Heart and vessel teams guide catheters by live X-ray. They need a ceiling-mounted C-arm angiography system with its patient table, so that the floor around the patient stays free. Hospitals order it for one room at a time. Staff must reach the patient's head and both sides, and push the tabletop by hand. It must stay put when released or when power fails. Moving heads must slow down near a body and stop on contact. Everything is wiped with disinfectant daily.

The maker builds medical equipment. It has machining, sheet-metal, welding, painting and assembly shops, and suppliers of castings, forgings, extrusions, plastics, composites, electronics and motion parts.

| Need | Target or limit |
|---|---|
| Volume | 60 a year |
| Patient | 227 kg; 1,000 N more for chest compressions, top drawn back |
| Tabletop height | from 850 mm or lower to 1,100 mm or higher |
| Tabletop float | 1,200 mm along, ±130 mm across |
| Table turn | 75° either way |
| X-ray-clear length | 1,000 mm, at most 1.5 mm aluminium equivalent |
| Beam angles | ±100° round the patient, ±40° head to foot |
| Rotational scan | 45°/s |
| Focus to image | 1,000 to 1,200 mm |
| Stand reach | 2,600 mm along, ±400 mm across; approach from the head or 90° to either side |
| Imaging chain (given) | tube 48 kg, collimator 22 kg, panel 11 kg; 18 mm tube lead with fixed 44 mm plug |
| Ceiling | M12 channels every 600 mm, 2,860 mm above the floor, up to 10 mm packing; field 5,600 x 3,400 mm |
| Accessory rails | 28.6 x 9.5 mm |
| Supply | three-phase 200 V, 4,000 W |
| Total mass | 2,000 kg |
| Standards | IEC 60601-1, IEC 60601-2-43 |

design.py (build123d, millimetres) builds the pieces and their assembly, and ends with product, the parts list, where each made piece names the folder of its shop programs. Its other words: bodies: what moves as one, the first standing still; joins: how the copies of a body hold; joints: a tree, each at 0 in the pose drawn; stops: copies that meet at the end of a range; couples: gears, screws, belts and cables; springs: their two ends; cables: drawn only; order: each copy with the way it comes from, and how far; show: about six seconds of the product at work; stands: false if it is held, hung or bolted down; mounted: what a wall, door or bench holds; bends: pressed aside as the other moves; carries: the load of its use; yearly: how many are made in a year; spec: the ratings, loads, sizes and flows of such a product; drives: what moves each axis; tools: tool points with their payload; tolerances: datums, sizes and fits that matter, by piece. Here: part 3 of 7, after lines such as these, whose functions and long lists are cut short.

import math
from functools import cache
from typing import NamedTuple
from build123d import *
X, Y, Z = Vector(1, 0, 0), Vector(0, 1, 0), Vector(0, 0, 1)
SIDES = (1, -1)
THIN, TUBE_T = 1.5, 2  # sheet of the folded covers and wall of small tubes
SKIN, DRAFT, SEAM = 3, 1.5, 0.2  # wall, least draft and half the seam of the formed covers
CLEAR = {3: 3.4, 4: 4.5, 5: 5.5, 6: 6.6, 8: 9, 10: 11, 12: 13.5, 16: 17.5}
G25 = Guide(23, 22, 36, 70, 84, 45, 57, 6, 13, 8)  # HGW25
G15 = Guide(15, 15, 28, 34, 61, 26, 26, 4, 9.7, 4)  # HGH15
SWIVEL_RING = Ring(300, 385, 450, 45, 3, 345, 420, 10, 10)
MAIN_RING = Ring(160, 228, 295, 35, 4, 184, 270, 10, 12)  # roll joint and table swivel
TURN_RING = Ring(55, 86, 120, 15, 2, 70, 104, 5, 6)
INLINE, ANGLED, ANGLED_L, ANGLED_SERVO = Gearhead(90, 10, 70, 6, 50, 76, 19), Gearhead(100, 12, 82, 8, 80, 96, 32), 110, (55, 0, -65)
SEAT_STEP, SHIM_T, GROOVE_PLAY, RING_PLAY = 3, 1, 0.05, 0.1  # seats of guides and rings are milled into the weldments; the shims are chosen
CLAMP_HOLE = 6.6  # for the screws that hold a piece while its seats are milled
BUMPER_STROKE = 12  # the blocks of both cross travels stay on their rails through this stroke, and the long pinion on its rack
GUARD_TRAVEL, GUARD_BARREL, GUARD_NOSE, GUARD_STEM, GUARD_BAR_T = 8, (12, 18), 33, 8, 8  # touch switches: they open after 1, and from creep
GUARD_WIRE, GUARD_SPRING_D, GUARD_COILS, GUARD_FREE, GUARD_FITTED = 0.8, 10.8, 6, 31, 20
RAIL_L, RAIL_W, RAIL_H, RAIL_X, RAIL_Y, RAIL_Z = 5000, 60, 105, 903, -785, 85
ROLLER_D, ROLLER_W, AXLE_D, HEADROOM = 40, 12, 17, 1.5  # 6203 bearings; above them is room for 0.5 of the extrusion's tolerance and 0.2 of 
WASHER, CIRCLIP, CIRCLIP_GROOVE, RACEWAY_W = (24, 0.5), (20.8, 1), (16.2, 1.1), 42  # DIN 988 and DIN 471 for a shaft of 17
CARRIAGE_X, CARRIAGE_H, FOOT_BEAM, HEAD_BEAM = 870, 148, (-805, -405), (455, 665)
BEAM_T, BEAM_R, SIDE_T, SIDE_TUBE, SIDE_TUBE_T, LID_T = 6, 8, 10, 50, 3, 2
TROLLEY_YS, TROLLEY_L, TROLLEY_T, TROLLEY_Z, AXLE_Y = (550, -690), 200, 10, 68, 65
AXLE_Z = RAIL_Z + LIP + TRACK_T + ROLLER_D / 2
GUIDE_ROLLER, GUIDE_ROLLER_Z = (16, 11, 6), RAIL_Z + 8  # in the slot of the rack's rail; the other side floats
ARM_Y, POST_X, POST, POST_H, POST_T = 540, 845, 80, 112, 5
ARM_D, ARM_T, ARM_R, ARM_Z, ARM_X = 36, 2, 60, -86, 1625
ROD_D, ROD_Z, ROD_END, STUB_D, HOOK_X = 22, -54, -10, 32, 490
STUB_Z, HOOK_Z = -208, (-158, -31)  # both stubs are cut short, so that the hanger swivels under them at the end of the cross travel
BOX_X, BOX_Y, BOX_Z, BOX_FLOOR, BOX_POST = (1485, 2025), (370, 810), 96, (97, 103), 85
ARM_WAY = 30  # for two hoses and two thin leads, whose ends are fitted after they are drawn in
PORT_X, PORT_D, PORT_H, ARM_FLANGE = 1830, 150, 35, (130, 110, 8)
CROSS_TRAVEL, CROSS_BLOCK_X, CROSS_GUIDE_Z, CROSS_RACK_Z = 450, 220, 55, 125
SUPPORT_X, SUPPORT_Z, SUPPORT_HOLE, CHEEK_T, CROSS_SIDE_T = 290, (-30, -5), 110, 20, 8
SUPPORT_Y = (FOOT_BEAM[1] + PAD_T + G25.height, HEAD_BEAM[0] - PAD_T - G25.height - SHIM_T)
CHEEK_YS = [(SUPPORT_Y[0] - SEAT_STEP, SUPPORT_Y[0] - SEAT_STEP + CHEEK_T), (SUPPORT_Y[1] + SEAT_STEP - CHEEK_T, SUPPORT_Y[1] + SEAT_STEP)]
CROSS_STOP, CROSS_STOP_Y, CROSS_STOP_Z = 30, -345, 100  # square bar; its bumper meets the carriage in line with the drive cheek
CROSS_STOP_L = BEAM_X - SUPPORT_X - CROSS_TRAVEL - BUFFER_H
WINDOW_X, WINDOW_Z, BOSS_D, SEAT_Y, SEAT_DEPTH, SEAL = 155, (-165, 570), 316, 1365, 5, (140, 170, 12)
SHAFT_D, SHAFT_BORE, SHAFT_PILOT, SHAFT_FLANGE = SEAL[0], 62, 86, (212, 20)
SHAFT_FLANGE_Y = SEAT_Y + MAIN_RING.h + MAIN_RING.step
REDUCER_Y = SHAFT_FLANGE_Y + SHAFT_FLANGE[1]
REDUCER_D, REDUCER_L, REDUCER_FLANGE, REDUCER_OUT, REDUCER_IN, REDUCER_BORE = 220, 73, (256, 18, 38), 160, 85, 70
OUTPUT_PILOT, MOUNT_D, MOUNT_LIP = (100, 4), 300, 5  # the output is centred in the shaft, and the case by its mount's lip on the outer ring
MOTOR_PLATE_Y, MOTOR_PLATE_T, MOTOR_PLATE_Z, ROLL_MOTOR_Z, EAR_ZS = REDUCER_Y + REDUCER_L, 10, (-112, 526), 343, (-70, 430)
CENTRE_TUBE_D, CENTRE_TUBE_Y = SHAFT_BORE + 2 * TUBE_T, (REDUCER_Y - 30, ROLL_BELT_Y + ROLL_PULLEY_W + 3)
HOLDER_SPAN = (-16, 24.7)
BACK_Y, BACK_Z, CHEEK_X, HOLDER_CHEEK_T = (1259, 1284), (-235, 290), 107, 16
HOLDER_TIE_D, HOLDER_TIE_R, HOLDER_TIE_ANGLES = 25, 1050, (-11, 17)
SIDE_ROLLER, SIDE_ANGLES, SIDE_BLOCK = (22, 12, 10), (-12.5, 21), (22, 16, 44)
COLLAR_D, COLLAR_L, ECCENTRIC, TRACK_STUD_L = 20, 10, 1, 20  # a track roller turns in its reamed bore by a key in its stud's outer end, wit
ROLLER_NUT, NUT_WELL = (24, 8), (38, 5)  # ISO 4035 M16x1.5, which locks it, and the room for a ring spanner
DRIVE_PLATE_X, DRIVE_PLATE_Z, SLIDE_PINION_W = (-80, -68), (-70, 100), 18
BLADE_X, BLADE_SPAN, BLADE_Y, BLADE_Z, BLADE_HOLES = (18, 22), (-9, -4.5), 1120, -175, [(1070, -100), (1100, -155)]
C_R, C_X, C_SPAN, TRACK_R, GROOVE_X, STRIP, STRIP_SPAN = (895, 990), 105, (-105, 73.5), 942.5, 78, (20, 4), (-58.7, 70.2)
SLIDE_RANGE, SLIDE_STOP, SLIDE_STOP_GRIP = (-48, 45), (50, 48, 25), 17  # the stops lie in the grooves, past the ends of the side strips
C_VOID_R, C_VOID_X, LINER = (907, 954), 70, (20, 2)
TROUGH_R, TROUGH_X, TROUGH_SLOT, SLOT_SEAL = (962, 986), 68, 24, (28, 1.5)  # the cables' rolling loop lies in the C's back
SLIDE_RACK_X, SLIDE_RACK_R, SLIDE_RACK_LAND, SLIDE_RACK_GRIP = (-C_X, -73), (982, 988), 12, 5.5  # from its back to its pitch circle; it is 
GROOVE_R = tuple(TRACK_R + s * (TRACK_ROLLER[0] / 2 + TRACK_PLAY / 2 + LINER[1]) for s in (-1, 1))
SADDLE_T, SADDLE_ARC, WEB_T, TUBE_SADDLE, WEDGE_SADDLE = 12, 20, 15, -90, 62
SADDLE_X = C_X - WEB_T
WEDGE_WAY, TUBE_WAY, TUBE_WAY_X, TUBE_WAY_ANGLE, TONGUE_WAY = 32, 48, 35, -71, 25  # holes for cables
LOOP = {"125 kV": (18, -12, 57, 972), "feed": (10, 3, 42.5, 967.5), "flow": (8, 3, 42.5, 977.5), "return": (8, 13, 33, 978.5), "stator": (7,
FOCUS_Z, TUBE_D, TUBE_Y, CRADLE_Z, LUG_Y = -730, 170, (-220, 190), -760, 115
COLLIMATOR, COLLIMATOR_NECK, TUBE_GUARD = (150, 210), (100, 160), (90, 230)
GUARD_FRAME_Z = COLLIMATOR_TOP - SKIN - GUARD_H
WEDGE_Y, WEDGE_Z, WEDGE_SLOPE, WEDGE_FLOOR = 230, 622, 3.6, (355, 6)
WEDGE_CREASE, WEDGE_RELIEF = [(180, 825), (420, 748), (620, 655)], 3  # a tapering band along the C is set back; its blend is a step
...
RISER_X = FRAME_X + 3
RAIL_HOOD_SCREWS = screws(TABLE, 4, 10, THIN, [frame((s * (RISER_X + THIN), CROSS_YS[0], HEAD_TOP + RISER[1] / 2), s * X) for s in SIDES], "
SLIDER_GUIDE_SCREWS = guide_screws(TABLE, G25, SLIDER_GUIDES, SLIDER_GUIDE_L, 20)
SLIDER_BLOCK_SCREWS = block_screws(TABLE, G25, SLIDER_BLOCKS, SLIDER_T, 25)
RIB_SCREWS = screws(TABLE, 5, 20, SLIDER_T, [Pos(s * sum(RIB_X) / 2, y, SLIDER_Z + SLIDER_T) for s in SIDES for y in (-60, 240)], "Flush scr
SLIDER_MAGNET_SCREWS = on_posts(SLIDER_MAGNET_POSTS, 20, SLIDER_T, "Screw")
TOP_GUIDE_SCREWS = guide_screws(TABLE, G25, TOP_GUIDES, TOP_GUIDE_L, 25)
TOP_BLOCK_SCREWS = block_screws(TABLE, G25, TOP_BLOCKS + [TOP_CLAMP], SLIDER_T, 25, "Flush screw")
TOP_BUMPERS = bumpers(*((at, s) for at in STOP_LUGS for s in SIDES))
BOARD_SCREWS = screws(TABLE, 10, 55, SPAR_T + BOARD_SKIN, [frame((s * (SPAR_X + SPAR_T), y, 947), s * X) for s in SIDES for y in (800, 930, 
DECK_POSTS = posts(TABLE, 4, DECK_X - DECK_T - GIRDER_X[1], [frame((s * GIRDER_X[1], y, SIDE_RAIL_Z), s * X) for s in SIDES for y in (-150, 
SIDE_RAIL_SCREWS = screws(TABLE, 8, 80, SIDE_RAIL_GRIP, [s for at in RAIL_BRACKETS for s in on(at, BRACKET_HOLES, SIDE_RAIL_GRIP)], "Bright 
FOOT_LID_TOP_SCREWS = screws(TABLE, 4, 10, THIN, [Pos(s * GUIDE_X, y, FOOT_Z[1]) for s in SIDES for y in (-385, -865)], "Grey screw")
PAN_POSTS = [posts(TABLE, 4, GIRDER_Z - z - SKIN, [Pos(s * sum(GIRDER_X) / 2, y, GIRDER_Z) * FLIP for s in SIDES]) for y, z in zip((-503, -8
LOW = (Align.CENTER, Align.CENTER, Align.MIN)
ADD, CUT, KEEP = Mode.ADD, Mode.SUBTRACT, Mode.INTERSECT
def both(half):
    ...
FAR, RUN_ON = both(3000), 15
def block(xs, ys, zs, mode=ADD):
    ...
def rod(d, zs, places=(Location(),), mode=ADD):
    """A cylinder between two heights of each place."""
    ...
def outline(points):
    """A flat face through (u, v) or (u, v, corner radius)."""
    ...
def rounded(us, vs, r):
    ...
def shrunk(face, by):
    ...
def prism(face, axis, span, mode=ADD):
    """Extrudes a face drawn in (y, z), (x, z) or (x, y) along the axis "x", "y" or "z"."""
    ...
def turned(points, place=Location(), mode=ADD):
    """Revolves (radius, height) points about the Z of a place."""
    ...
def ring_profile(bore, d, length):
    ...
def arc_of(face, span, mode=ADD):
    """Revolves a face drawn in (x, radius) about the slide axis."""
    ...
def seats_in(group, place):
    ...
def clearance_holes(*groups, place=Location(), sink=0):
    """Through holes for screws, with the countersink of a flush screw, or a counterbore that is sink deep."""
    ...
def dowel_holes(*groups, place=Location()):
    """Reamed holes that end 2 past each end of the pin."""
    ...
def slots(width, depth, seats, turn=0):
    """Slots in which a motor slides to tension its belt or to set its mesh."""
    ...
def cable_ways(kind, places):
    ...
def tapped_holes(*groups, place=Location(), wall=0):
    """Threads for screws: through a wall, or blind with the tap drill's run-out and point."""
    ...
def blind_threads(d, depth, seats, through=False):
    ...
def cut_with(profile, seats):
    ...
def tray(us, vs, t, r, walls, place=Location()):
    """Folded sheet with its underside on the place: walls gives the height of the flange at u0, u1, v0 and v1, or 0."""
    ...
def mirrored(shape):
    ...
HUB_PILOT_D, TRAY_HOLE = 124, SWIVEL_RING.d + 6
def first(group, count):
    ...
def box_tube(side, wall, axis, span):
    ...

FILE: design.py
@cache
def make_side_tube():
    with BuildPart() as part:
        box_tube(SIDE_TUBE, SIDE_TUBE_T, "y", (FOOT_BEAM[1], HEAD_BEAM[0]))
    return part.part


@cache
def make_cross_stop():
    """It is welded to the inside of a side plate, and carries the bumper that ends the cross travel"""
    with BuildPart() as part:
        Box(CROSS_STOP, CROSS_STOP, CROSS_STOP_L, align=LOW)
        tapped_holes(first(CARRIAGE_BUMPERS, 1), place=CROSS_STOPS[0])
    return part.part


@cache
def make_trolley_plate():
    """The eight axles' holes are drilled and reamed in the welded carriage, in the setting in which its pads are milled."""
    with BuildPart() as part:
        y, top = TROLLEY_L / 2, AXLE_Z + 16
        prism(outline([(-y, TROLLEY_Z), (y, TROLLEY_Z), (y, top, 3), (26, top, 3), (26, GUIDE_ROLLER_Z, 3), (-26, GUIDE_ROLLER_Z, 3), (-26, top, 3), (-y, top, 3)]), "x", both(TROLLEY_T / 2))
        rod(AXLE_D, both(TROLLEY_T), [frame((0, s * AXLE_Y, AXLE_Z), X) for s in SIDES], CUT)
        blind_threads(GUIDE_ROLLER[2], GUIDE_ROLLER_Z - TROLLEY_Z, [Pos(0, 0, GUIDE_ROLLER_Z)], True)
    return part.part


TROLLEY_FOOT = RAIL_X - TROLLEY_T / 2 - CARRIAGE_X

@cache
def make_trolley_foot():
    with BuildPart() as part:
        block(both(TROLLEY_FOOT / 2), both(TROLLEY_L / 2), (0, TROLLEY_T))
    return part.part


AXLE_L, AXLE_FIT, AXLE_JOURNAL, LEAD_IN = RACEWAY_W - 2, AXLE_D + 0.04, AXLE_D - 0.01, 0.5  # pressed in the plate; g6 in the 6203, whose inner ring stands still
AXLE_ENDS = [t * frame((s * TROLLEY_T / 2, k * AXLE_Y, AXLE_Z), s * X) for t in TROLLEYS for k in SIDES for s in SIDES]
CIRCLIP_Z = TROLLEY_T / 2 + WASHER[1] + ROLLER_W


@cache
def make_axle():
    with BuildPart() as part:
        Cylinder(AXLE_JOURNAL / 2, AXLE_L)
        chamfer(part.edges().filter_by(GeomType.CIRCLE), LEAD_IN)
        Cylinder(AXLE_FIT / 2, TROLLEY_T)
        for end in (Location(), FLIP):
            turned(ring_profile(CIRCLIP_GROOVE[0], 2 * AXLE_D, CIRCLIP_GROOVE[1]), end * Pos(0, 0, CIRCLIP_Z), CUT)
    return part.part


def beam_lid(ys, group, ways):
    with BuildPart() as part:
        block(both(CARRIAGE_X), ys, (CARRIAGE_H, CARRIAGE_H + LID_T))
        clearance_holes(group)
        cable_ways("Lid", ways)
    return part.part


def make_foot_lid():
    return beam_lid(FOOT_BEAM, FOOT_LID_SCREWS, FOOT_WAYS)


def make_head_lid():
    return beam_lid(HEAD_BEAM, HEAD_LID_SCREWS, [HEAD_WAY])


# ---------------------------------------------------------------- cable arm

@cache
def make_arm_post():
    with BuildPart() as part:
        box_tube(POST, POST_T, "z", (-POST_H, 0))
        rod(ARM_WAY, (POST / 2 - POST_T - 1, POST), [frame((0, 0, ARM_Z), X)], CUT)
        rod(ROD_D + 0.2, (POST / 2 - POST_T - 1, POST), [frame((0, 0, ROD_Z), -X)], CUT)
    return part.part


@cache
def make_post_cap():
    with BuildPart() as part:
        prism(rounded(both(POST / 2), both(POST / 2), 2 * POST_T), "z", (-4, 0))
    return part.part


ARM_TOP = BOX_FLOOR[0] - ARM_FLANGE[2]


@cache
def make_arm_tube():
    with BuildPart() as part:
        with BuildLine() as path:
            FilletPolyline((POST_X + POST / 2, 0, ARM_Z), (ARM_X, 0, ARM_Z), (ARM_X, 0, ARM_TOP), radius=ARM_R)
        with BuildSketch(Plane((POST_X + POST / 2, 0, ARM_Z), z_dir=X)):
            Circle(ARM_D / 2)
            Circle(ARM_D / 2 - ARM_T, mode=CUT)
        sweep(path=path.wire())
    return part.part


@cache
def make_arm_flange():
    with BuildPart() as part:
        prism(rounded(both(ARM_FLANGE[0] / 2), both(ARM_FLANGE[1] / 2), 6), "z", (0, ARM_FLANGE[2]))
        rod(ARM_WAY, FAR, mode=CUT)
        tapped_holes(ARM_SCREWS, place=Pos(ARM_X, ARM_Y, ARM_TOP), wall=ARM_FLANGE[2])
    return part.part


def round_tube(d, wall, zs):
    with BuildPart() as part:
        rod(d, zs)
        rod(d - 2 * wall, zs, mode=CUT)
    return part.part


def make_arm_rod():
    return round_tube(ROD_D, TUBE_T, (ROD_END, POST_X - POST / 2 + POST_T))


def make_arm_stub():
    return round_tube(STUB_D, TUBE_T, (STUB_Z, -POST_H - 4))


@cache
def make_hose_hanger():
    with BuildPart() as part:
        rod(STUB_D, HOOK_Z)
        rod(ROD_D + 0.2, both(STUB_D), [frame((0, 0, ROD_Z), X)], CUT)
        rod(6, (ROD_Z, HOOK_Z[1] + 1), mode=CUT)
    return part.part


@cache
def make_box_floor():
    with BuildPart() as part:
        block((BOX_X[0] + 4, BOX_X[1] - 4), (BOX_Y[0] + 4, BOX_Y[1] - 4), BOX_FLOOR)
        rod(ARM_WAY, FAR, [Pos(ARM_X, ARM_Y, 0)], CUT)
        clearance_holes(ARM_SCREWS, PORT_SCREWS)
        tapped_holes(BOX_SOCKET_SCREWS, BOX_POSTS, wall=BOX_FLOOR_T)
    return part.part


BOX_TOP = BOX_FLOOR[1] + BOX_POST + THIN


@cache
def make_box_cover():
    with BuildPart() as part:
        tray(BOX_X, (-BOX_Y[1], -BOX_Y[0]), THIN, THIN, (BOX_TOP - BOX_Z,) * 4, Pos(0, 0, BOX_TOP) * FLIP)
        socket = BOX_SOCKET.position  # its back lies behind this window, for the plugs of the room's cable chain
        prism(rounded((socket.Y - 42, socket.Y + 42), (socket.Z + 6, socket.Z + 46), 6), "x", (BOX_X[0] - 1, BOX_X[0] + THIN + 1), CUT)
        clearance_holes(BOX_SCREWS)
    return part.part


def port_profile():
    r = PORT_D / 2
    return [(0, 0), (r, 0), (r, 8 - PORT_H), (r - 8, -PORT_H), (0, -PORT_H)]


@cache
def make_hose_port_cap():
    with BuildPart() as part:
        turned(port_profile())
        tapped_holes(PORT_SCREWS, place=Pos(PORT_X, ARM_Y + 50, BOX_FLOOR[0]))
    return part.part


# ---------------------------------------------------------------- cross carriage

@cache
def make_support_plate():
    with BuildPart() as part:
        block(both(SUPPORT_X), SUPPORT_Y, SUPPORT_Z)
        rod(SUPPORT_HOLE, FAR, mode=CUT)
        rod(SWIVEL_RING.d + RING_PLAY, (0, 2 * SEAT_STEP), [SWIVEL_BEARING], CUT)  # bored in one setting with the gearmotor's pilot
        rod(ANGLED.pilot, FAR, [SWIVEL_MOTOR], CUT)
        rod(CLAMP_HOLE, FAR, SUPPORT_CLAMPS, CUT)
        clearance_holes(SWIVEL_OUTER_SCREWS)
        tapped_holes(SWIVEL_MOTOR_SCREWS, CROSS_AMP_SCREWS, CROSS_EARTH, TRAY_POSTS)
    return part.part


CHEEK_SHOULDER_Z = CROSS_GUIDE_Z + G25.block_w / 2


def cross_cheek(k):
    """Its shoulder lies on the guide blocks."""
    with BuildPart() as part:
        block(both(SUPPORT_X - CROSS_SIDE_T), CHEEK_YS[k], (SUPPORT_Z[1], CARRIAGE_H))
        block(FAR, (SUPPORT_Y[k], FAR[k]), (SUPPORT_Z[0], CHEEK_SHOULDER_Z), CUT)
        rod(CLAMP_HOLE, FAR, CHEEK_CLAMPS, CUT)
        clearance_holes(CROSS_BLOCK_SCREWS[k])
        tapped_holes(CROSS_LID_SCREWS)
        if k == 0:
            rod(INLINE.pilot, (-1, CHEEK_T + 1), [CROSS_MOTOR], CUT)
            tapped_holes(CROSS_MOTOR_SCREWS, wall=CHEEK_T)
    return part.part


def make_drive_cheek():
    return cross_cheek(0)


def make_plain_cheek():
    return cross_cheek(1)


@cache
def make_cross_side():
    with BuildPart() as part:
        block(both(CROSS_SIDE_T / 2), SUPPORT_Y, (SUPPORT_Z[1], CARRIAGE_H))
    return part.part


def make_cross_lid():
    with BuildPart() as part:
        block(both(SUPPORT_X), SUPPORT_Y, (CARRIAGE_H, CARRIAGE_H + LID_T))
        cable_ways("Cross", [CROSS_WAY])
        clearance_holes(CROSS_LID_SCREWS)
    return part.part


# ---------------------------------------------------------------- roll joint

def roll_shaft_profile():
    """(radius, y): pilot for the holder, seal land, bearing seat, flange, and the seats of the reducer's output and of the centre tube."""
    y0, seat, flange, tube = BACK_Y[1], (MAIN_RING.bore - 0.04) / 2, SHAFT_FLANGE[0] / 2, (CENTRE_TUBE_D + 0.1) / 2
    pilot, land, bore, ring_y = (SHAFT_PILOT - 0.1) / 2, SHAFT_D / 2, SHAFT_BORE / 2, SEAT_Y + MAIN_RING.step
    recess, floor = (OUTPUT_PILOT[0] + 0.03) / 2, REDUCER_Y - OUTPUT_PILOT[1] - 1
    return [(bore, y0 - 6), (pilot - 1, y0 - 6), (pilot, y0 - 5), (pilot, y0), (land - 1, y0), (land, y0 + 2), (land, ring_y), (seat - 1, ring_y), (seat, ring_y + 1),
            (seat, SHAFT_FLANGE_Y), (flange, SHAFT_FLANGE_Y), (flange, REDUCER_Y - 1), (flange - 1, REDUCER_Y),
            (recess + 0.5, REDUCER_Y), (recess, REDUCER_Y - 0.5), (recess, floor), (tube + 0.5, floor), (tube, floor - 0.5), (tube, CENTRE_TUBE_Y[0]), (bore, CENTRE_TUBE_Y[0])]


@cache
def make_roll_shaft():
    with BuildPart() as part:
        turned(roll_shaft_profile())
        clearance_holes(SHAFT_SCREWS, place=ROLL_AXIS)
        tapped_holes(OUTPUT_SCREWS, BACK_SCREWS, place=ROLL_AXIS)
    return part.part


def make_centre_tube():
    """It turns with the slow shaft, and keeps the cables off the reducer's fast input."""
    return round_tube(CENTRE_TUBE_D, TUBE_T, CENTRE_TUBE_Y)


MOUNT_Y = (SEAT_Y + MAIN_RING.h, REDUCER_Y + REDUCER_FLANGE[1])


def mount_profile():
    """(radius, y): the lip round the outer ring and the reducer's pilot are bored in one chucking."""
    (y0, y1), r, lip, bore, relief = MOUNT_Y, MOUNT_D / 2, (MAIN_RING.d + 0.03) / 2, (REDUCER_D + 0.03) / 2, MAIN_RING.race / 2 + 3
    end = y0 - MOUNT_LIP
    return [(relief, y0), (lip, y0), (lip, end + 0.5), (lip + 0.5, end), (r, end), (r, y1), (bore + 1, y1), (bore, y1 - 1), (bore, y0 + 6), (relief, y0 + 6)]


@cache
def make_reducer_mount():
    with BuildPart() as part:
        turned(mount_profile())
        clearance_holes(MOUNT_SCREWS, place=ROLL_AXIS, sink=12)
        tapped_holes(CASE_SCREWS, place=ROLL_AXIS)
    return part.part


@cache
def make_motor_plate():
    with BuildPart() as part:
        (z0, z1), ears = MOTOR_PLATE_Z, [x - SKIN - 0.6 for x in EAR_XS]
        half = [(125, z0, 25), *(p for x, z in zip(ears, EAR_ZS) for p in ((125, z - 12, 4), (x, z - 12), (x, z + 12), (125, z + 12, 4))), (125, z1, 25)]
        prism(outline([*half, *((-p[0], *p[1:]) for p in half[::-1])]), "y", (MOTOR_PLATE_Y, MOTOR_PLATE_Y + MOTOR_PLATE_T))
        rod(REDUCER_OUT + 10, FAR, [ROLL_AXIS], CUT)
        slots(70.4, MOTOR_PLATE_T, [ROLL_MOTOR * FLIP], 90)
        slots(CLEAR[6], MOTOR_PLATE_T, ROLL_MOTOR_SCREWS.seats, 90)
        clearance_holes(ADAPTER_SCREWS)
        tapped_holes(ROLL_AMP_SCREWS, HANGER_EARTH, wall=MOTOR_PLATE_T)
        tapped_holes(BLUE_SCREWS)
    return part.part


# ---------------------------------------------------------------- holder

TIE_HOLES = grid(100, 220)  # for cable ties, and to hold the plate on the mill
DRIVE_PLATE_T = DRIVE_PLATE_X[1] - DRIVE_PLATE_X[0]


@cache
def make_holder_back():
    with BuildPart() as part:
        block(both(CHEEK_X), BACK_Y, BACK_Z)
        rod(SHAFT_PILOT, FAR, [ROLL_AXIS], CUT)
        rod(CLEAR[6], FAR, on(ROLL_AXIS, TIE_HOLES), CUT)
        clearance_holes(BACK_SCREWS)
        tapped_holes(*CHEEK_SCREWS, SLIDE_AMP_SCREWS, HOLDER_EARTH)
    return part.part


@cache
def make_slide_drive_plate():
    with BuildPart() as part:
        (z0, z1), front = DRIVE_PLATE_Z, C_R[1] + 4
        prism(outline([(front, z0, 8), (BACK_Y[0], z0), (BACK_Y[0], z1), (front, z1, 8)]), "x", DRIVE_PLATE_X)
        rod(ANGLED.pilot + 0.2, FAR, [SLIDE_MOTOR], CUT)  # the mesh is set by the eccentric track rollers
        tapped_holes(SLIDE_MOTOR_SCREWS, wall=DRIVE_PLATE_T)
    return part.part


BLADE_BEND, BLADE_ENTRY = 70, -5  # radius on which the cables turn into the trough, and the angle at which they lie in it
BLADE_CENTRE = polar(LOOP["125 kV"][3] + BLADE_BEND, BLADE_ENTRY)


@cache
def make_cable_blade():
    """It reaches through the slot in the C's back; the cables are tied to it, and so their loop rolls as the C slides."""
    with BuildPart() as part:
        low, high = (polar(TROUGH_R[0] + 4, a) for a in BLADE_SPAN)
        prism(outline([(*high, 4), (*low, 4), polar(C_R[1] + 10, BLADE_SPAN[0]), (1020, BLADE_Z, 10), (BLADE_Y, BLADE_Z, 10), (BLADE_Y, high[1], 10)]), "x", BLADE_X)
        rod(CLEAR[5], FAR, on(frame((0, *BLADE_CENTRE), X), [polar(BLADE_BEND + s * 15, a) for s in SIDES for a in (222, 255)]), CUT)
        clearance_holes(BLADE_SCREWS)
    return part.part


@cache
def make_holder_cheek():
    """The right one."""
    with BuildPart() as part:
        r0, r1, span = GROOVE_R[0] + 2, 1070, (HOLDER_SPAN[0] + 1.5, HOLDER_SPAN[1] - 1.7)
        with BuildSketch(Plane.YZ.offset(CHEEK_X)):
            with BuildLine():
                CenterArc((0, 0), r0, span[0], span[1] - span[0])
                Polyline(polar(r0, span[1]), polar(r1, span[1]), (1055, BACK_Z[1]), (BACK_Y[1] - 10, BACK_Z[1]), (BACK_Y[1], BACK_Z[1] - 10), (BACK_Y[1], BACK_Z[0] + 10), (BACK_Y[1] - 10, BACK_Z[0]), (1090, BACK_Z[0]), polar(r1, span[0]), polar(r0, span[0]))
            make_face()
            add(rounded((1090, 1220), (-120, 170), 40), mode=CUT)
        extrude(amount=HOLDER_CHEEK_T, dir=X)
        clearance_holes(CHEEK_SCREWS[0], TIE_SCREWS[0], first(SIDE_BLOCK_SCREWS, 4))
        rod(COLLAR_D, (-HOLDER_CHEEK_T, 0), COLLAR_SEATS[:4], CUT)  # H7
        rod(NUT_WELL[0], (-HOLDER_CHEEK_T, NUT_WELL[1] - HOLDER_CHEEK_T), COLLAR_SEATS[:4], CUT)
        tapped_holes(first(HOLDER_POSTS, 2), BLADE_POSTS, wall=HOLDER_CHEEK_T)
    return part.part


def make_holder_cheek_left():
    return mirrored(make_holder_cheek())


@cache
def make_holder_tie():
    with BuildPart() as part:
        rod(HOLDER_TIE_D, both(CHEEK_X))
        tapped_holes(*(first(g, 1) for g in TIE_SCREWS), place=HOLDER_TIES[0])
    return part.part


@cache
def make_side_roller_block():
    with BuildPart() as part:
        block((SHIM_T, SIDE_BLOCK[0]), both(SIDE_BLOCK[2] / 2), (-SIDE_BLOCK[1], 0))
        blind_threads(SIDE_ROLLER[2], SIDE_BLOCK[1], [Pos(SIDE_ROLLER_X, 0, 0)], True)
        tapped_holes(first(SIDE_BLOCK_SCREWS, 2), place=SIDE_BLOCKS[0])
    return part.part


@cache
def make_roller_shim():
    """Chosen to the measured gap, which sets the side roller; it slides in between C and cheek while the block's screws are slack."""
    with BuildPart() as part:
        block((0, SHIM_T), both(SIDE_BLOCK[2] / 2), (-SIDE_BLOCK[1], 0))
        for seat in seats_in(first(SIDE_BLOCK_SCREWS, 2), SIDE_BLOCKS[0]):
            rod(CLEAR[6], FAR, [seat], CUT)
            block(FAR, [seat.position.Y + v for v in both(CLEAR[6] / 2)], (seat.position.Z, 0), CUT)
    return part.part


# ---------------------------------------------------------------- the C

def c_section(stock=0):
    """(x, radius): a closed box with a roller groove in each side; its back has the cables' trough and a rebate for the rack. Grooves and rebate have stock, and are milled after rolling."""
    (r0, r1), (t0, t1), (seal, seal_t) = C_R, TROUGH_R, SLOT_SEAL
    g0, g1, rack_x, rack_r = GROOVE_R[0] + stock, GROOVE_R[1] - stock, SLIDE_RACK_X[1] - stock, SLIDE_RACK_R[0] + stock
    side = [(C_X, r0), (C_X, g0), (GROOVE_X + stock, g0), (GROOVE_X + stock, g1), (C_X, g1)]
    trough = [(seal, r1), (seal, r1 - seal_t), (TROUGH_SLOT, r1 - seal_t), (TROUGH_SLOT, t1), (TROUGH_X, t1), (TROUGH_X, t0)]
    rebate = [(rack_x, r1), (rack_x, rack_r), (-C_X, rack_r)]
    void = [(s * C_VOID_X, r) for s, r in ((1, C_VOID_R[0]), (1, C_VOID_R[1]), (-1, C_VOID_R[1]), (-1, C_VOID_R[0]))]
    return [*side, (C_X, r1), *trough, *((-x, r) for x, r in trough[::-1]), *rebate, *((-x, r) for x, r in side[::-1])], void


WEDGE_HOLE_ANGLE = 3  # from the middle of the saddle
WEDGE_HOLE = Rot(WEDGE_HOLE_ANGLE, 0, 0) * frame((0, C_R[0], 0), -Y)


@cache
def make_c_beam():
    with BuildPart() as part:
        outer, void = c_section()
        arc_of(outline(outer), C_SPAN)
        arc_of(outline(void), C_SPAN, CUT)
        tapped_holes(CRADLE_SCREWS, WEDGE_SCREWS, wall=C_VOID_R[0] - C_R[0] + 1)
        tapped_holes(SLIDE_RACK_SCREWS)
        tapped_holes(SLIDE_STOP_SCREWS, wall=GROOVE_X - C_VOID_X)
        dowel_holes(CRADLE_DOWELS, WEDGE_DOWELS)
        rod(WEDGE_WAY, (-20, 5), [Rot(WEDGE_SADDLE, 0, 0) * WEDGE_HOLE], CUT)
        rod(TUBE_WAY, (C_R[0] - 5, TROUGH_R[0] + 5), [Rot(TUBE_WAY_ANGLE, 0, 0) * frame((s * TUBE_WAY_X, 0, 0), Y) for s in SIDES], CUT)
    return part.part


def c_strip(width, radii, span=C_SPAN):
    with BuildPart() as part:
        arc_of(rounded(both(width / 2), radii, 0), span)
    return part.part


@cache
def make_side_strip():
    return c_strip(STRIP[1], (TRACK_R - STRIP[0] / 2, TRACK_R + STRIP[0] / 2), STRIP_SPAN)


@cache
def make_inner_track():
    return c_strip(LINER[0], (GROOVE_R[0], GROOVE_R[0] + LINER[1]))


@cache
def make_outer_track():
    return c_strip(LINER[0], (GROOVE_R[1] - LINER[1], GROOVE_R[1]))


@cache
def make_slide_stop():
    """It lies in the C's groove, and meets a side roller's block at the end of the slide"""
    with BuildPart() as part:
        Box(*SLIDE_STOP, align=LOW)
        clearance_holes(first(SLIDE_STOP_SCREWS, 4), place=SLIDE_STOPS[0], sink=SLIDE_STOP[2] - SLIDE_STOP_GRIP)
    return part.part


@cache
def make_saddle():
    with BuildPart() as part:
        arc_of(rounded(both(SADDLE_X), (C_R[0] - SADDLE_T, C_R[0]), 0), both(SADDLE_ARC / 2))
        rod(CLEAR[10], (-SADDLE_T - 2, 2), SADDLE_HOLES, CUT)
        rod(WEDGE_WAY, both(SADDLE_T + 3), [WEDGE_HOLE], CUT)
        dowel_holes(WEDGE_DOWELS, place=Rot(WEDGE_SADDLE, 0, 0))
    return part.part


@cache
def make_cradle_web():
    with BuildPart() as part:
        block(both(WEB_T / 2), both(LUG_Y + 35), (-1000, CRADLE_Z))
        rod(2 * C_R[0], FAR, [frame((0, 0, 0), X, Z)], KEEP)
        tapped_holes(TUBE_SCREWS, place=Pos(C_X - WEB_T / 2, 0, 0))
    return part.part


def wedge_band():
    first, _, last = WEDGE_CREASE
    return Face(Wire([Edge.make_three_point_arc(*WEDGE_CREASE), *Wire.make_polygon([last, (last[0], 1000), (first[0], 1000), first], close=False).edges()]))


@cache
def make_wedge_web():
    """The right one."""
    with BuildPart() as part:
        end = C_SPAN[1] + 0.03
        with BuildSketch(Plane.YZ.offset(-WEB_T / 2)):
            with BuildLine():
                floor = [tuple((WEDGE_BOTTOM * Pos(0, y, WEDGE_FLOOR[1])).position)[1:] for y in (WEDGE_Y - WEDGE_FRONT_Y[1], 345)]
                top, tip = polar(C_R[1], end), polar(C_R[0], 47.5)
                Polyline(polar(C_R[0], end), top, (WEDGE_Y, top[1] + 10), (WEDGE_Y, floor[0][1]), floor[1], tip)
                CenterArc((0, 0), C_R[0], 47.5, end - 47.5)
            make_face()
        extrude(amount=WEB_T, dir=X)
        prism(wedge_band(), "x", (WEB_T / 2 - WEDGE_RELIEF, WEB_T), CUT)
        tapped_holes(WEDGE_FLOOR_SCREWS, place=Pos(C_X - WEB_T / 2, 0, 0))
    return part.part


def make_wedge_web_left():
    return mirrored(make_wedge_web())


@cache
def make_wedge_front():
    with BuildPart() as part:
        block(both(SADDLE_X), WEDGE_FRONT_Y, (WEDGE_Z + WEDGE_FLOOR[1] + 1, polar(C_R[1], C_SPAN[1])[1]))
        rod(TONGUE_WAY, FAR, [frame((0, 0, TONGUE_Z), Y)], CUT)
        clearance_holes(JUNCTION_SCREWS)
    return part.part


@cache
def make_tongue():
    with BuildPart() as part:
        block(both(TONGUE[0] / 2), (MAST_Y, WEDGE_FRONT_Y[0]), (TONGUE_Z - TONGUE[1] / 2, TONGUE_Z + TONGUE[1] / 2))
        rod(TONGUE_WAY, FAR, [frame((0, 0, TONGUE_Z), Y)], CUT)
        tapped_holes(MAST_SCREWS)
        dowel_holes(MAST_DOWELS)
    return part.part


@cache
def make_wedge_floor():
    with BuildPart() as part:
        block(both(C_X), (-8, WEDGE_FLOOR[0] - 12), (0, WEDGE_FLOOR[1]))
        clearance_holes(WEDGE_FLOOR_SCREWS, place=WEDGE_BOTTOM)
        tapped_holes(WEDGE_AMP_SCREWS, C_EARTH, TRIM_SCREWS, place=WEDGE_BOTTOM, wall=WEDGE_FLOOR[1])
    return part.part


@cache
def make_trim_weight():
    with BuildPart() as part:
        block(both(80), both(35), (0, 25))
        clearance_holes(TRIM_SCREWS, place=TRIM)
    return part.part


@cache
def make_guard_frame():
    """It carries the touch switches on which the collimator's cover floats"""
    with BuildPart() as part:
        prism(rounded(both(TUBE_GUARD[0] / 2 + 17), both(TUBE_GUARD[1] / 2 + 13), 10), "z", (GUARD_FRAME_Z - GUARD_BAR_T, GUARD_FRAME_Z))
        prism(rounded(*(both(side / 2 + 0.5) for side in COLLIMATOR_NECK), 10), "z", FAR, CUT)
        clearance_holes(GUARD_FRAME_SCREWS)
        blind_threads(GUARD_BARREL[0], GUARD_BAR_T, TUBE_GUARDS, True)
    return part.part


@cache
def make_guard_spring():
    """Four of them hold a cover out with 30 N"""
    return round_tube(GUARD_SPRING_D, GUARD_WIRE, (0, GUARD_FITTED))


# ---------------------------------------------------------------- column and detector

COLUMN_FACE = COLUMN_Y - COLUMN_T
NUT_SEAT, LANTERN_WINDOW = 24.1, 22

def column_grooves():
    half = (G15.rail_w + GROOVE_PLAY) / 2
    return [rounded((s * COLUMN_GUIDE_X - half, s * COLUMN_GUIDE_X + half), (COLUMN_Z[0] - 25, COLUMN_Z[1] + 25), 0) for s in SIDES]


@cache
def make_column_back():
    with BuildPart() as part:
        x, slot = COLUMN_X - SKIN - 0.4, TONGUE[0] / 2 + 2
        prism(outline([(-x, COLUMN_Z[0]), (x, COLUMN_Z[0]), (x, COLUMN_Z[1] - 4, 8), (-x, COLUMN_Z[1] - 4, 8)]), "y", (COLUMN_FACE, COLUMN_Y))
        prism(rounded(both(slot), (MAST_Z[0] - 1, TONGUE_Z + TONGUE[1] / 2 + LIFT + 3), 2), "y", FAR, CUT)
        for groove in column_grooves():
            prism(groove, "y", (COLUMN_FACE, COLUMN_RAIL_Y), CUT)
        clearance_holes(COLUMN_CHEEK_SCREWS, COLUMN_FOOT_SCREWS)
        tapped_holes(COLUMN_GUIDE_SCREWS, wall=COLUMN_T)
        tapped_holes(COLUMN_SCREWS)
    return part.part


@cache
def make_column_foot():
    with BuildPart() as part:
        half = [(COLUMN_CHEEK_X[1] + 6, COLUMN_FACE), (COLUMN_CHEEK_X[1] + 6, -58, 10), (78, -58, 5), (78, -100, 16)]
        prism(outline([*half, *((-p[0], *p[1:]) for p in half[::-1])]), "z", (COLUMN_Z[0], MAST_Z[0]))
        rod(TURN_RING.race, FAR, mode=CUT)
        rod(TURN_RING.d + RING_PLAY / 2, (TURN_Z, MAST_Z[0]), mode=CUT)  # bored in one setting with the bridge's dowel holes
        clearance_holes(COLUMN_SOLE_SCREWS)
        tapped_holes(TURN_OUTER_SCREWS, BRIDGE_SCREWS, wall=COLUMN_T)
        tapped_holes(COLUMN_FOOT_SCREWS)
        width, depth, end = TURN_SLOT  # for the pin that ends the detector's turn
        zs, inset = (COLUMN_Z[0] - 1, COLUMN_Z[0] + depth), math.degrees((end - TURN_STOP_PIN.d) / 2 / TURN_STOP_R)
        a, b = DETECTOR_TURN[0] - 90 + inset, DETECTOR_TURN[1] - 90 - inset
        revolve(Rot(0, 0, a) * (Plane.XZ * rounded((TURN_STOP_R - width / 2, TURN_STOP_R + width / 2), zs, 0)), Axis.Z, b - a, mode=CUT)
        rod(end, zs, [Rot(0, 0, a) * Pos(TURN_STOP_R, 0, 0), Rot(0, 0, b) * Pos(TURN_STOP_R, 0, 0)], CUT)
        dowel_holes(BRIDGE_DOWELS)
    return part.part


@cache
def make_column_cheek():
    with BuildPart() as part:
        prism(outline([(COLUMN_FACE, MAST_Z[0]), (COLUMN_FACE, ROOF_Z), (126, ROOF_Z), (126, 900, 300), (60, 735, 100), (-45, MAST_Z[0] + 12), (-45, MAST_Z[0])]), "x", COLUMN_CHEEK_X)
        clearance_holes(first(LIFT_PLATE_SCREWS, 2))
        tapped_holes(COLUMN_CHEEK_SCREWS, COLUMN_SOLE_SCREWS, COLUMN_ROOF_SCREWS)
    return part.part


@cache
def make_column_roof():
    with BuildPart() as part:
        block(both(COLUMN_CHEEK_X[1] + 3), (132, COLUMN_FACE), (ROOF_Z, ROOF_Z + ROOF_T))
        clearance_holes(COLUMN_ROOF_SCREWS)
    return part.part


@cache
def make_mast():
    with BuildPart() as part:
        block(both(MAST_X), (MAST_Y - COLUMN_T, MAST_Y), MAST_Z)
        rod(TONGUE_WAY, FAR, [frame((0, 0, TONGUE_Z), Y)], CUT)
        clearance_holes(MAST_SCREWS, COLUMN_BLOCK_SCREWS)
        dowel_holes(MAST_DOWELS)
        tapped_holes(NUT_BLOCK_SCREWS, wall=COLUMN_T)
    return part.part


@cache
def make_lift_plate():
    with BuildPart() as part:
        block(both(COLUMN_CHEEK_X[0]), (SCREW_Y - LIFT_SERVO[0] / 2, SCREW_Y + LIFT_SERVO[0] / 2), LIFT_PLATE_Z)
        rod(LIFT_SUPPORT[1], FAR, [LIFT_SCREW], CUT)
        clearance_holes(LIFT_MOTOR_SCREWS)
        tapped_holes(LIFT_SUPPORT_SCREWS, wall=LIFT_PLATE_T)
        tapped_holes(LIFT_PLATE_SCREWS)
    return part.part


@cache
def make_motor_lantern():
    """It centres the motor on the screw's support unit; the coupling is tightened through its window."""
    with BuildPart() as part:
        side, top = LIFT_SERVO[0], LIFT_PLATE_Z[1] + LANTERN_H
        block(both(side / 2), (SCREW_Y - side / 2, SCREW_Y + side / 2), (LIFT_PLATE_Z[1], top))
        rod(LIFT_SUPPORT[1], FAR, [LIFT_SCREW], CUT)
        rod(LIFT_SERVO[2], (0, 3), [LIFT_MOTOR], CUT)
        rod(LANTERN_WINDOW, (0, side), [frame((0, SCREW_Y, COUPLING_Z), -Y)], CUT)
        clearance_holes(LIFT_MOTOR_SCREWS)
    return part.part


@cache
def make_nut_block():
    with BuildPart() as part:
        block(both(NUT_BLOCK[0] / 2), (SCREW_Y - 23, MAST_Y - COLUMN_T), (NUT_Z - NUT_BLOCK[1], NUT_Z))
        rod(NUT_SEAT, FAR, [LIFT_SCREW], CUT)
        clearance_holes(NUT_BLOCK_SCREWS)
        tapped_holes(NUT_SCREWS)
    return part.part


@cache
def make_turn_bridge():
    with BuildPart() as part:
        block(both(BRIDGE[0] / 2), (TURN_Y - BRIDGE[1] / 2, TURN_Y + BRIDGE[1] / 2), (MAST_Z[0], BRIDGE_Z + BRIDGE[2]))
        block(both(BRIDGE[0] / 2 - BRIDGE_LEG), FAR, (MAST_Z[0], BRIDGE_Z), CUT)
        rod(TURN_PILOT, FAR, [Pos(0, TURN_Y, 0)], CUT)
        clearance_holes(BRIDGE_SCREWS, TURN_MOTOR_SCREWS)
        dowel_holes(BRIDGE_DOWELS)
    return part.part


def gear_face(teeth):
    """Involute teeth, 20 degrees, with a tooth on +X."""
    pitch = MODULE * teeth / 2
    base, root, tip = pitch * math.cos(math.radians(20)), pitch - 1.25 * MODULE, pitch + MODULE

    def half(r):
        lean = math.acos(min(base / r, 1))
        return math.degrees((math.pi * MODULE / 2 - BACKLASH) / (2 * pitch) + tan(20) - math.radians(20) - math.tan(lean) + lean)

    edges, radii = [], row(max(base, root), tip, 3)
    for k in range(teeth):
        a, b = 360 * k / teeth, 360 * (k + 1) / teeth
        for s in SIDES:
            edges.append(Edge.make_three_point_arc(*(polar(r, a + s * half(r)) for r in radii)))
            if root < base:
                edges.append(Edge.make_line(polar(root, a + s * half(base)), polar(base, a + s * half(base))))
        edges.append(Edge.make_three_point_arc(*(polar(tip, a + s * half(tip)) for s in (-1, 0, 1))))
        edges.append(Edge.make_three_point_arc(*(polar(root, v) for v in (a + half(root), (a + b) / 2, b - half(root)))))
    return Face(Wire.combine(edges)[0])


HUB_BORE, HUB_SPIGOT, PINION_BORE, PINION_KEY, PINION_W = 30, 40, 8, (2, 5), 10


@cache
def make_turn_gear():
    with BuildPart() as part:
        prism(gear_face(GEAR_TEETH), "z", (0, GEAR_W))
        rod(HUB_SPIGOT, FAR, mode=CUT)
        clearance_holes(GEAR_SCREWS, place=Pos(0, 0, GEAR_Z))
    return part.part


@cache
def make_turn_pinion():
    with BuildPart() as part:
        prism(gear_face(PINION_TEETH), "z", (0, PINION_W))
        rod(PINION_BORE, FAR, mode=CUT)
        block((0, PINION_KEY[1]), both(PINION_KEY[0] / 2), FAR, CUT)
    return part.part


def hub_profile():
    """(radius, z): pilot for the hood, the bright disc, the seat of the ring and the gear's spigot."""
    z0, disc, seat, top = DETECTOR_Z[1] - SKIN, (DETECTOR_Z[1] + 1, COLUMN_Z[0] - 2), TURN_Z + TURN_RING.step, GEAR_Z + GEAR_W - 1
    fit, spigot, neck = (TURN_RING.bore - 0.04) / 2, (HUB_SPIGOT - 0.06) / 2, TURN_RING.race / 2 - 2
    return [(HUB_BORE / 2, z0), (HUB_PILOT_D / 2, z0), (HUB_PILOT_D / 2, disc[0]), (DISC_D / 2, disc[0]), (DISC_D / 2, disc[1]), (neck, disc[1]), (neck, seat), (fit, seat),
            (fit, GEAR_Z - 1.5), (fit - 0.5, GEAR_Z - 1), (spigot, GEAR_Z - 1), (spigot, top - 0.5), (spigot - 0.5, top), (HUB_BORE / 2, top)]


@cache
def make_detector_hub():
    with BuildPart() as part:
        turned(hub_profile())
        tapped_holes(GEAR_SCREWS)
        dowel_holes(TURN_STOP_PIN)
        tapped_holes(CARRIER_SCREWS, wall=COLUMN_Z[0] - DETECTOR_Z[1] + 1)
    return part.part


@cache
def make_detector_carrier():
    with BuildPart() as part:
        prism(rounded(both(CARRIER[0] / 2), both(CARRIER[1] / 2), 12), "z", (CARRIER_Z, CARRIER_Z + CARRIER[2]))
        rod(HUB_BORE + 20, FAR, mode=CUT)
        clearance_holes(CARRIER_SCREWS)
        tapped_holes(HOOD_SCREWS, PANEL_POSTS, wall=CARRIER[2])
    return part.part


@cache
def make_guard_bar():
    """Clamped between the panel and its posts; it carries two of the touch switches on which the pan floats."""
    with BuildPart() as part:
        x = DETECTOR_GUARD[0] / 2
        prism(rounded((x - 35, x + 11), both(PANEL_HOLES[0][1] + 12), 8), "z", (GUARD_BAR_Z, GUARD_BAR_Z + GUARD_BAR_T))
        clearance_holes(first(PANEL_SCREWS, 2))
        blind_threads(GUARD_BARREL[0], GUARD_BAR_T, DETECTOR_GUARDS[:2], True)
    return part.part


# ---------------------------------------------------------------- table base and lift

@cache
def make_anchor_plate():
    with BuildPart() as part:
        prism(rounded(both(ANCHOR / 2), both(ANCHOR / 2), 20), "z", (0, ANCHOR_T))
        for x, y in grid(ANCHOR_WINDOWS, ANCHOR_WINDOWS):
            prism(rounded((x - ANCHOR_WINDOW / 2, x + ANCHOR_WINDOW / 2), (y - ANCHOR_WINDOW / 2, y + ANCHOR_WINDOW / 2), 110), "z", FAR, CUT)  # filled with grout
        r, head = CLEAR[16] / 2, 18  # ISO 10642 M16 screws in the floor's drop-in anchors lie flush under the pan
        cut_with([(0, 0), (head, 0), (r, r - head), (r, -ANCHOR_T), (0, -ANCHOR_T)], on(Location(), grid(ANCHOR_HOLES, ANCHOR_HOLES) + circle(ANCHOR_HOLES, 4), ANCHOR_T))
        rod(TABLE_WAY, FAR, mode=CUT)
        rod(MAIN_RING.d + RING_PLAY / 2, (TABLE_RING_Z, ANCHOR_T), mode=CUT)  # bored in one setting with the index holes
        rod(INDEX_D, FAR, INDEX_HOLES, CUT)
        rod(STOP_PIN_D, FAR, [STOP_PIN], CUT)  # H7
        rod(CLAMP_HOLE, FAR, ANCHOR_CLAMPS, CUT)
        tapped_holes(TABLE_OUTER_SCREWS, FLOOR_SCREWS, wall=ANCHOR_T)
    return part.part


def stop_pin_profile():
    r = (STOP_PIN_D + STOP_PIN_FIT) / 2
    return [(0, 0), (r - 1, 0), (r, 2), (r, STOP_PIN_H - 1), (r - 1, STOP_PIN_H), (0, STOP_PIN_H)]


@cache
def make_stop_pin():
    """A bumper brings the loaded table to rest on it from 0.3 rad/s with 7 kN, which bends it to 100 MPa"""
    with BuildPart() as part:
        turned(stop_pin_profile())
    return part.part


def table_hub_profile():
    """(radius, z): the spigot in the inner ring, and the flange that lies in the base."""
    (z0, z1), spigot, rim = TABLE_HUB_Z, (MAIN_RING.bore - 0.04) / 2, (TABLE_HUB_D - TABLE_HUB_PLAY) / 2
    end = z0 - TABLE_HUB_SPIGOT
    return [(TABLE_WAY / 2, end), (spigot - 1, end), (spigot, end + 1), (spigot, z0), (rim, z0), (rim, z1 - 0.5), (rim - 0.5, z1), (TABLE_WAY / 2, z1)]


@cache
def make_table_hub():
    with BuildPart() as part:
        turned(table_hub_profile())
        rod(CLEAR[MAIN_RING.screw], FAR, TABLE_INNER_SCREWS.seats, CUT)
    return part.part


@cache
def make_floor_pan():
    with BuildPart() as part:
        top = ANCHOR_T + FLOOR_T
        tray(both(FLOOR / 2), both(FLOOR / 2), FLOOR_T, FLOOR_R, (top,) * 4, Pos(0, 0, top) * FLIP)
        rod(MAIN_RING.d + 4, FAR, mode=CUT)
        clearance_holes(FLOOR_SCREWS)
        rod(STOP_PIN_D + 2, FAR, [STOP_PIN], CUT)
        extrude(Rot(0, 0, STOP_PIN_ANGLE) * rounded((0, SWIVEL_STOP_R), both(STOP_PIN_D / 2 + 1), 0), amount=top, mode=CUT)
        rod(LOCK_D + 2, FAR, INDEX_HOLES, CUT)
    return part.part


@cache
def make_table_base():
    with BuildPart() as part:
        prism(rounded(both(BASE_X), BASE_Y, 30), "z", (BASE_Z, BASE_TOP))
        rod(JACK_SEAT, FAR, mode=CUT)
        rod(24, FAR, [Pos(0, 63, 0)], CUT)
        rod(TABLE_HUB_D, (BASE_Z, TABLE_HUB_Z[1]), mode=CUT)  # bored after welding, in one setting with the lock's seat
        rod(LOCK_NOSE + GROOVE_PLAY, FAR, [LOCK], CUT)
        rod(CLAMP_HOLE, FAR, BASE_CLAMPS, CUT)
        rod(11, FAR, [Pos(*SWIVEL_LEAD, 0)], CUT)
        clearance_holes(TABLE_INNER_SCREWS, SWIVEL_MAGNET_SCREWS)
        blind_threads(12, BASE_TOP - BASE_Z, [SWIVEL_READER], True)
        tapped_holes(BASE_EARTH, LOCK_SCREWS, JACK_SUPPORT_SCREWS, JACK_POSTS, JACK_AMP_SCREWS, PLINTH_POSTS, wall=BASE_TOP - BASE_Z)
    return part.part


def lift_grooves(width, zs, corner):
    half = (width + GROOVE_PLAY) / 2
    return [rounded((s * LIFT_GUIDE_Y - half, s * LIFT_GUIDE_Y + half), zs, corner) for s in SIDES]


def upright_grooves():
    return lift_grooves(G25.block_w, (LIFT_BLOCK_ZS[0] - G25.block_l / 2 - 15, UPRIGHT[1] + 25), 8)


def ram_grooves():
    return lift_grooves(G25.rail_w, (RAM_Z[0] - 25, RAM_Z[1] + 25), 0)


@cache
def make_upright():
    """Drawn as the right one; the left one is the same piece turned round. The guide blocks bear on the flanks of its grooves."""
    with BuildPart() as part:
        prism(outline([(-UPRIGHT[0] - 50, BASE_TOP), (UPRIGHT[0] + 50, BASE_TOP), (UPRIGHT[0], 420), (UPRIGHT[0], UPRIGHT[1], 10), (-UPRIGHT[0], UPRIGHT[1], 10), (-UPRIGHT[0], 420)]), "x", (UPRIGHT_X, UPRIGHT_X + UPRIGHT[2]))
        for groove in upright_grooves():
            prism(groove, "x", (UPRIGHT_X, UPRIGHT_X + SEAT_STEP), CUT)
        rod(CLAMP_HOLE, FAR, UPRIGHT_CLAMPS, CUT)
        clearance_holes(LIFT_BLOCK_SCREWS[0])
        for at in UPRIGHTS:
            tapped_holes(UPRIGHT_BUFFERS, place=at, wall=UPRIGHT[2])
    return part.part


@cache
def make_sleeve_bar():
    with BuildPart() as part:
        Box(*SLEEVE_BAR)
        tapped_holes(first(LOWER_SLEEVE_SCREWS, 2), place=SLEEVE_BARS[0], wall=SLEEVE_BAR[0])
    return part.part


@cache
def make_ram_side():
    """The right one; the guide rails lie in its grooves."""
    with BuildPart() as part:
        (z0, z1), (rear, front) = RAM_Z, RAM_ARM_Y
        lug = [(LIFT_STOP_Y + 15, z0, 5), (LIFT_STOP_Y + 15, LIFT_STOP_Z + 15, 5), (RAM_Y, LIFT_STOP_Z + 45, 10)]
        arms = [(RAM_Y, RAM_ARM_Z, 40), (UPPER_SLEEVE[1], RAM_ARM_Z, 40), (front, z1 - 30, 5), (front, z1), (rear, z1), (rear, z1 - 40, 5), (-UPPER_SLEEVE[1], RAM_ARM_Z, 40), (-RAM_Y, RAM_ARM_Z, 40)]
        prism(outline([(-RAM_Y, z0), *lug, *arms]), "x", RAM_SIDE_X)
        for groove in ram_grooves():
            prism(groove, "x", (RAM_X, RAM_SIDE_X[1]), CUT)
        rod(CLAMP_HOLE, FAR, RAM_CLAMPS, CUT)
        tapped_holes(LIFT_GUIDE_SCREWS, RAM_BUFFERS, wall=RAM_T)
        tapped_holes(HEAD_SCREWS)
    return part.part


def make_ram_side_left():
    return mirrored(make_ram_side())


@cache
def make_ram_web():
    with BuildPart() as part:
        block(both(RAM_SIDE_X[0]), both(4), (NUT_PLATE_Z + NUT_PLATE_T, RAM_Z[1] - 20))
    return part.part


@cache
def make_nut_plate():
    with BuildPart() as part:
        block(both(RAM_SIDE_X[0]), both(RAM_Y - 5), (NUT_PLATE_Z, NUT_PLATE_Z + NUT_PLATE_T))
        rod(50.4, FAR, mode=CUT)
        clearance_holes(JACK_NUT_SCREWS)
    return part.part


@cache
def make_jack_motor_plate():
    with BuildPart() as part:
        z = BASE_TOP + JACK_POST
        prism(rounded(both(112), (JACK_MOTOR_Y - 58, JACK_MOTOR_Y + 58), 8), "z", (z, z + 8))
        rod(INLINE.pilot + 0.4, FAR, [JACK_MOTOR], CUT)
        slots(CLEAR[8], JACK_PLATE_SCREWS.grip, JACK_PLATE_SCREWS.seats, 90)
        tapped_holes(JACK_MOTOR_SCREWS, HOUSING_POSTS, wall=8)
    return part.part


def sleeve(size, group, way, zs):
    """The right half of a sleeve; the left one is the same piece turned round."""
    x, y, r, (z0, z1) = size
    with BuildPart() as part:
        tray(both(y), (z0, z1), THIN, r - THIN, (x - SEAM, x - SEAM, 0, 0), frame((x, 0, 0), -X, -Y))
        clearance_holes(first(group, 2))
        block((0, way), FAR, zs, CUT)  # way for the belt, or for the ram's arms, and the cables
    return part.part


@cache
def make_lower_sleeve():
    return sleeve(LOWER_SLEEVE, LOWER_SLEEVE_SCREWS, 55, (BASE_TOP, PLINTH_Z[1] - 6))


@cache
def make_upper_sleeve():
    return sleeve(UPPER_SLEEVE, UPPER_SLEEVE_SCREWS, RAM_SIDE_X[1] + 3, (RAM_ARM_Z - 3, RAM_Z[1]))


# ---------------------------------------------------------------- table slides and top

@cache
def make_head_plate():
    with BuildPart() as part:
        prism(rounded(both(HEAD_X), HEAD_Y, 6), "z", (RAM_Z[1], HEAD_TOP))
        cable_ways("Ram", [RAM_WAY])
        clearance_holes(HEAD_SCREWS)
        tapped_holes(FRAME_SCREWS, UPPER_BOX_SCREWS)
    return part.part


@cache
def make_riser():
    with BuildPart() as part:
        block(both(RISER_X), both(RISER[0] / 2), (0, RISER[1]))
        tapped_holes(SLIDER_GUIDE_SCREWS, RAIL_HOOD_SCREWS, place=Pos(0, CROSS_YS[0], HEAD_TOP))
    return part.part


@cache
def make_rail_hood():
    with BuildPart() as part:
        front = FRAME_Y[1] + 4
        tray(both(RISER_X + THIN), HOOD_Z, THIN, THIN, (front - HOOD_Y, front - HOOD_Y, 0, 0), frame((0, front, 0), -Y))
        clearance_holes(RAIL_HOOD_SCREWS)
    return part.part


@cache
def make_upper_box():
    with BuildPart() as part:
        deep = UPPER_BOX_Y[1] - UPPER_BOX_Y[0]
        tray(both(HEAD_X + THIN), (-HEAD_TOP, -UPPER_BOX_Z), THIN, THIN, (deep, deep, 0, deep), frame((0, UPPER_BOX_Y[0], 0), Y))
        clearance_holes(UPPER_BOX_SCREWS)
        rod(13, both(2 * THIN), [Pos(*PAD_LEAD, UPPER_BOX_Z)], CUT)
    return part.part


@cache
def make_upper_box_front():
    with BuildPart() as part:
        block(both(HEAD_X - 1), (UPPER_BOX_Y[1] - UPPER_BOX_T, UPPER_BOX_Y[1]), (UPPER_BOX_Z + 3, RAM_Z[1]))
        cable_ways("Box", [BOX_WAY])
        tapped_holes(TABLE_SUPPLY_SCREWS, TABLE_BOARD_POSTS, RAM_EARTH, wall=UPPER_BOX_T)
    return part.part


@cache
def make_slider_plate():
    with BuildPart() as part:
        half = [(*SLIDER_TAIL, 8), (SLIDER_TAIL[0], SLIDER_Y[0], 20), (SLIDER_X, SLIDER_Y[0], 8), (SLIDER_X, SLIDER_Y[1], 8)]
        prism(outline([*half, *((-x, y, r) for x, y, r in half[::-1])]), "z", (SLIDER_Z, SLIDER_Z + SLIDER_T))
        for x, ys in ((110, (-200, 70)), (75, (-740, -480))):
            prism(rounded(both(x), ys, 40), "z", FAR, CUT)
        cable_ways("Slider", [SLIDER_WAY])
        clearance_holes(SLIDER_BLOCK_SCREWS, TOP_BLOCK_SCREWS, RIB_SCREWS, SLIDER_MAGNET_SCREWS)
    return part.part


@cache
def make_slider_beam():
    with BuildPart() as part:
        block(both(SLIDER_BEAM[0] / 2), (SLIDER_TAIL[1] + 10, SLIDER_Y[1] - 10), (SLIDER_Z + SLIDER_T, SLIDER_Z + SLIDER_T + SLIDER_BEAM[1]))
        rod(9, FAR, [BRAKE_LEAD, READER_LEAD], CUT)
    return part.part


@cache
def make_stop_lug():
    """It is welded on, and carries the bumpers that end the table's swivel and the travel of both its slides"""
    with BuildPart() as part:
        Box(*STOP_LUG, align=LOW)
        tapped_holes(first(TOP_BUMPERS, 1), place=STOP_LUGS[0], wall=STOP_LUG[1])
    return part.part


@cache
def make_backstop():
    with BuildPart() as part:
        Box(2 * (STRIKER_X - TABLE_CROSS - BUMPER_STROKE), *STOP_LUG[1:], align=LOW)
    return part.part


@cache
def make_striker():
    with BuildPart() as part:
        half = (CROSS_LUG_PITCH + STOP_LUG[0]) / 2
        prism(outline([(-half, SLIDER_Z), (-half, RIB_Z, 5), (half, RIB_Z, 5), (half, SLIDER_Z)]), "x", both(STRIKER_T / 2))
    return part.part

@cache
def make_slider_rib():
    with BuildPart() as part:
        (y0, y1), mid, top = RIB_Y, (RIB_Z + SLIDER_Z) / 2 - 4, SLIDER_Z - 10
        prism(outline([(y0, RIB_Z), (y1, RIB_Z), (y1 - 12, mid), (y1, top - 5), (y1, SLIDER_Z), (-90, SLIDER_Z), (-90, top - 2), (y0, top - 2), (y0 + 12, mid)]), "x", RIB_X)
        tapped_holes(first(RIB_SCREWS, 2))
    return part.part


def spar_back():
    """(y, z): the top of spars and girders, which steps down under the foot box."""
    low = FOOT_Z[1] - THIN
    return [(SPAR_Y[1], SPAR_TOP), (TOP_Y[0] + 70, SPAR_TOP), (TOP_Y[0] + 10, low, 40), (SPAR_Y[0], low)]


@cache
def make_spar():
    """Drawn as the right one; the seat of its guide rail is milled after welding."""
    with BuildPart() as part:
        prism(outline([(SPAR_Y[0], SPAR_Z), (SPAR_Y[1], SPAR_Z), *spar_back()]), "x", (SPAR_X, SPAR_X + SPAR_T))
        clearance_holes(first(BOARD_SCREWS, 4))
        tapped_holes(TOP_GUIDE_SCREWS, FOOT_LID_TOP_SCREWS)
    return part.part


@cache
def make_girder():
    """Drawn as the right one. It hangs down beside the guide blocks"""
    with BuildPart() as part:
        prism(outline([(SPAR_Y[0], GIRDER_Z), (GIRDER_TAPER_Y, GIRDER_Z), (SPAR_Y[1], SPAR_Z), *spar_back()]), "x", GIRDER_X)
        rod(26, FAR, first(BOARD_SCREWS, 4).seats, CUT)
        tapped_holes(SIDE_RAIL_SCREWS, DECK_POSTS, wall=SPAR_T)
        tapped_holes(*PAN_POSTS)
    return part.part


@cache
def make_spar_strip():
    with BuildPart() as part:
        block((SPAR_X + SPAR_T, GIRDER_X[0]), SPAR_Y, SPAR_STRIP_Z)
    return part.part


@cache
def make_spar_tie():
    with BuildPart() as part:
        box_tube(TIE, TUBE_T, "x", both(SPAR_X))
    return part.part


def board_plan(inset=0):
    half = [*BOARD_PLAN[1:], (SPAR_X, TONGUE_END - inset, 0)]
    return shrunk(outline([*half, *((-x, y, r) for x, y, r in half[::-1])]), inset)


def board_sides(inside):
    """(y, z) along the underside and along the top, from the tip to the root: of the skin's outside, or of its inside."""
    return [(y, z + t * inside) for (y, z), t in zip(BOARD_UNDERSIDE, BOARD_SKINS)], [(y, BOARD_TOP - t * inside) for (y, _), t in zip(BOARD_UNDERSIDE, BOARD_SKINS)]


@cache
def board_shape(inset):
    """The patient board; with inset, the room inside its skin, which is open at the clamped end."""
    with BuildPart() as body:
        under, top = board_sides(bool(inset))
        prism(board_plan(inset), "z", (0, TOP_Z))
        prism(outline([*under, (0, under[-1][1]), (0, top[-1][1]), *top[::-1]]), "x", FAR, KEEP)
    return body.part


INSERT_X, INSERT_Y = SPAR_X - BOARD_SKIN - BOARD_INSERT, (TONGUE_END, TOP_Y[1])
